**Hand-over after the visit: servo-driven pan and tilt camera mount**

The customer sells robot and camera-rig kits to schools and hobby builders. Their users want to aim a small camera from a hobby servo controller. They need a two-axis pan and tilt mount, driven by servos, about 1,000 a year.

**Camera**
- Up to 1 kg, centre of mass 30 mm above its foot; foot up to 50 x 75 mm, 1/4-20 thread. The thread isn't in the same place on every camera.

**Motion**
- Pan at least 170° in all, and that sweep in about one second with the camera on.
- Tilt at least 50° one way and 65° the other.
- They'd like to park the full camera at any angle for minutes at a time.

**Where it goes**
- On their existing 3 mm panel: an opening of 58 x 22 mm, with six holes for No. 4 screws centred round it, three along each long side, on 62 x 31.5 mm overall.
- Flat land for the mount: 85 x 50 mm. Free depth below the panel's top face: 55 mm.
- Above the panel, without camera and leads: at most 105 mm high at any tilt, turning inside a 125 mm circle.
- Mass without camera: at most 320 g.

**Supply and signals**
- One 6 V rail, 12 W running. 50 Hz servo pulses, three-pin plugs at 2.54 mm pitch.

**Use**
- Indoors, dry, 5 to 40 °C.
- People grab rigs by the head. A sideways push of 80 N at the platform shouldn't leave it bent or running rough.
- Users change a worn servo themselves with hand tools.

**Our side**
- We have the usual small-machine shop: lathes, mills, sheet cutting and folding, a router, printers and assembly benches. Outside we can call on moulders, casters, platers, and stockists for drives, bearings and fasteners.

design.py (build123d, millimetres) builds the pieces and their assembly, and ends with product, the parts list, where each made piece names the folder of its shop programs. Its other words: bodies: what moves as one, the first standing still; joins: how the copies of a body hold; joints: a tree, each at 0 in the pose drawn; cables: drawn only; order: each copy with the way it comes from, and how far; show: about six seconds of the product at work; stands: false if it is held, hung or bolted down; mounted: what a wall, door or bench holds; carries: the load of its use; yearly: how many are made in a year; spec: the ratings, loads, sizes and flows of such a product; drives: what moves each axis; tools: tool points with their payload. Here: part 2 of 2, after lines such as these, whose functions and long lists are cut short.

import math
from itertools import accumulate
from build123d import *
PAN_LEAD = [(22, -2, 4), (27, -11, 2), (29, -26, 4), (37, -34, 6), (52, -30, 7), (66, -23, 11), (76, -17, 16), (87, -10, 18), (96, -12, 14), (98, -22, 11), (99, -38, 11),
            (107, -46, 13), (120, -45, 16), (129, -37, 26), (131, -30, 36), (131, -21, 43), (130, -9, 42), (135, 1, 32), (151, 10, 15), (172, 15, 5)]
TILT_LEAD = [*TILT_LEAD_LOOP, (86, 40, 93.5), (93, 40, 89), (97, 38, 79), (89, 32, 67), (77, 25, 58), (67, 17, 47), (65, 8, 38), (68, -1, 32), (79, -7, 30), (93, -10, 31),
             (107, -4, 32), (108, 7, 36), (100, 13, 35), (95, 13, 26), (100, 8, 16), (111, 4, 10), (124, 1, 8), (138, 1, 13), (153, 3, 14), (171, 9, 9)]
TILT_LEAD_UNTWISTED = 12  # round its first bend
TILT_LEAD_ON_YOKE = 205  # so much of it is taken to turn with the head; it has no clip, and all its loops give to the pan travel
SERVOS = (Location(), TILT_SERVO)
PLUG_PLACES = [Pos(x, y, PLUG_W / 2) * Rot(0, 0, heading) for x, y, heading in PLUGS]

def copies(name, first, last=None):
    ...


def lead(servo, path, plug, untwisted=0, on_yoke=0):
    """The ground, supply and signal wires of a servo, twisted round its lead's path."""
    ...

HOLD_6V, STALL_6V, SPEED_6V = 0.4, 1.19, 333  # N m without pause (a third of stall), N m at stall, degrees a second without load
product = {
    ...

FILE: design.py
    # One rail: 6 V from the user's servo controller, 2 A running, 4.8 A with both servos stalled; 4.8 V serves for five sixths of the load.
    # Each channel there has its own 1.5 A slow fuse, which passes the payload's 1.15 A and opens on a lasting stall.
    # Pan and tilt alike: the motor's H-bridge and the potentiometer's input are on the servo's own board. Its lead reaches them from a keyed
    # 3 A plug by three 22 AWG wires: black ground, red supply (2.4 A at stall), yellow pulses at 50 Hz, 0.9 and 2.1 ms for the end points, 1.5 ms for 0.
    # There is no brake, fan, limit switch or stop button: cutting the rail at the controller stops both drives.
    "cables": [*lead(SERVOS[0], PAN_LEAD, PLUG_PLACES[0]), *lead(SERVOS[1], TILT_LEAD, PLUG_PLACES[1], TILT_LEAD_UNTWISTED, TILT_LEAD_ON_YOKE)],
    "order": [
        {"group": "driven side", "steps": [
            {"put": ["Driven cheek-1"]},
            {"put": ["Tilt horn-1"], "from": [0, -1, 0], "travel": 15},
            {"put": copies("Cheek screw", 1, 4), "from": [0, 1, 0], "travel": 20},
            {"put": copies("Arm screw", 1, 4), "from": [0, -1, 0], "travel": 15},
        ]},
        {"group": "idler side", "steps": [
            {"put": ["Idler cheek-1"]},
            {"put": ["Stub axle-1"], "from": [0, 1, 0], "travel": 15},
            {"put": ["Frame screw-7"], "from": [0, -1, 0], "travel": 20},
        ]},
        {"group": "bearing side", "steps": [
            {"put": ["Bearing plate-1"]},
            {"put": ["Bearing outer ring-2", "Bearing inner ring-2"], "from": [0, -1, 0], "travel": 15},
            {"put": ["Cross spacer-1"], "from": [0, 1, 0], "travel": 15},
            {"put": ["Frame screw-5"], "from": [0, -1, 0], "travel": 20},
        ]},
        {"group": "tilt servo", "steps": [
            {"put": ["Servo case-2", "Servo output-2"]},
            {"put": copies("Case screw", 5, 8), "from": [0, -1, 0], "travel": 35},
        ]},
        {"group": "servo side", "steps": [
            {"put": ["Servo plate-1"]},
            {"put": ["@tilt servo"], "from": [0, -1, 0], "travel": 30},
            {"put": copies("Servo screw", 1, 2), "from": [0, -1, 0], "travel": 40},
            {"put": copies("Servo screw", 3, 4), "path": [[0, -10, 0], [20, 0, 20]]},
        ]},
        {"group": "pan drive", "steps": [
            {"put": ["Servo case-1", "Servo output-1"]},
            {"put": copies("Case screw", 1, 4), "from": [0, 0, -1], "travel": 35},
            {"put": ["Pan shaft-1"], "from": [0, 0, 1], "travel": 15},
            {"put": ["Shaft screw-1"], "from": [0, 0, 1], "travel": 30},
        ]},
        {"put": ["Base plate-1"]},
        {"put": ["Bearing outer ring-1", "Bearing inner ring-1"], "from": [0, 0, 1], "travel": 15},
        {"put": copies("Post", 1, 4), "from": [0, 0, -1], "travel": 15},
        {"put": copies("Post screw", 1, 4), "from": [0, 0, 1], "travel": 15},
        {"put": ["@pan drive"], "from": [0, 0, -1], "travel": 45},
        {"put": copies("Lug screw", 1, 2), "from": [0, 0, -1], "travel": 35},
        {"put": copies("Lug screw", 3, 4), "path": [[0, 0, -10], [30, 0, 0]]},
        # The pan servo holds mid travel and the hub's ears point along the base; with the yoke not yet on, a straight driver tightens the clamp to 1.2 N m.
        {"put": ["Clamping hub-1"], "from": [0, 0, 1], "travel": 20},
        {"put": ["Clamp screw-1"], "from": [0, -1, 0], "travel": 30},
        {"put": ["Floor plate-1"], "from": [0, 0, 1], "travel": 15},
        {"put": copies("Frame screw", 1, 4), "from": [0, 0, 1], "travel": 20},
        {"put": ["@bearing side"], "from": [0, -1, 0], "travel": 60},
        {"put": ["Side screw-1"], "from": [0, -1, 0], "travel": 20},
        {"put": ["@servo side"], "from": [0, 1, 0], "travel": 50},
        {"put": ["Side screw-2", "Frame screw-6"], "from": [0, 1, 0], "travel": 25},
        {"put": ["@driven side"], "from": [0, 1, 0], "travel": 20},  # with the tilt servo at mid travel, on the spline's tooth that is nearest to level
        {"put": ["Horn screw-1"], "from": [0, 1, 0], "travel": 20},
        {"put": ["@idler side"], "from": [0, -1, 0], "travel": 20},
        {"put": ["Platform-1"], "from": [0, 0, 1], "travel": 15},
        {"put": copies("Platform screw", 1, 2), "from": [0, 0, 1], "travel": 20},
        # Only now is the tilt servo programmed: its 0 to the level platform, then its end points from there. Both axes are then swept under load.
        {"put": ["Plug housing-1", *copies("Plug contact", 1, 3)], "from": [0, 0, 1], "travel": 15},
        {"put": ["Plug housing-2", *copies("Plug contact", 4, 6)], "from": [0, 0, 1], "travel": 15},
    ],
    "show": [
        {"move": {"pan": -60, "tilt": -35}, "seconds": 1.2},
        {"move": {"pan": 60, "tilt": -35}, "seconds": 1.6},
        {"move": {"pan": 60, "tilt": 55}, "seconds": 1.2},
        {"move": {"pan": -30, "tilt": 25}, "seconds": 1.2},
        {"move": {"pan": 0, "tilt": 0}, "seconds": 0.8},
    ],
    "spec": {"grams": 276, "size": [None, None, 133], "volts": 6, "watts": 12, "loads": [{"joint": "pan", "newton_metres": STALL_6V}, {"joint": "tilt", "newton_metres": STALL_6V}]},
}
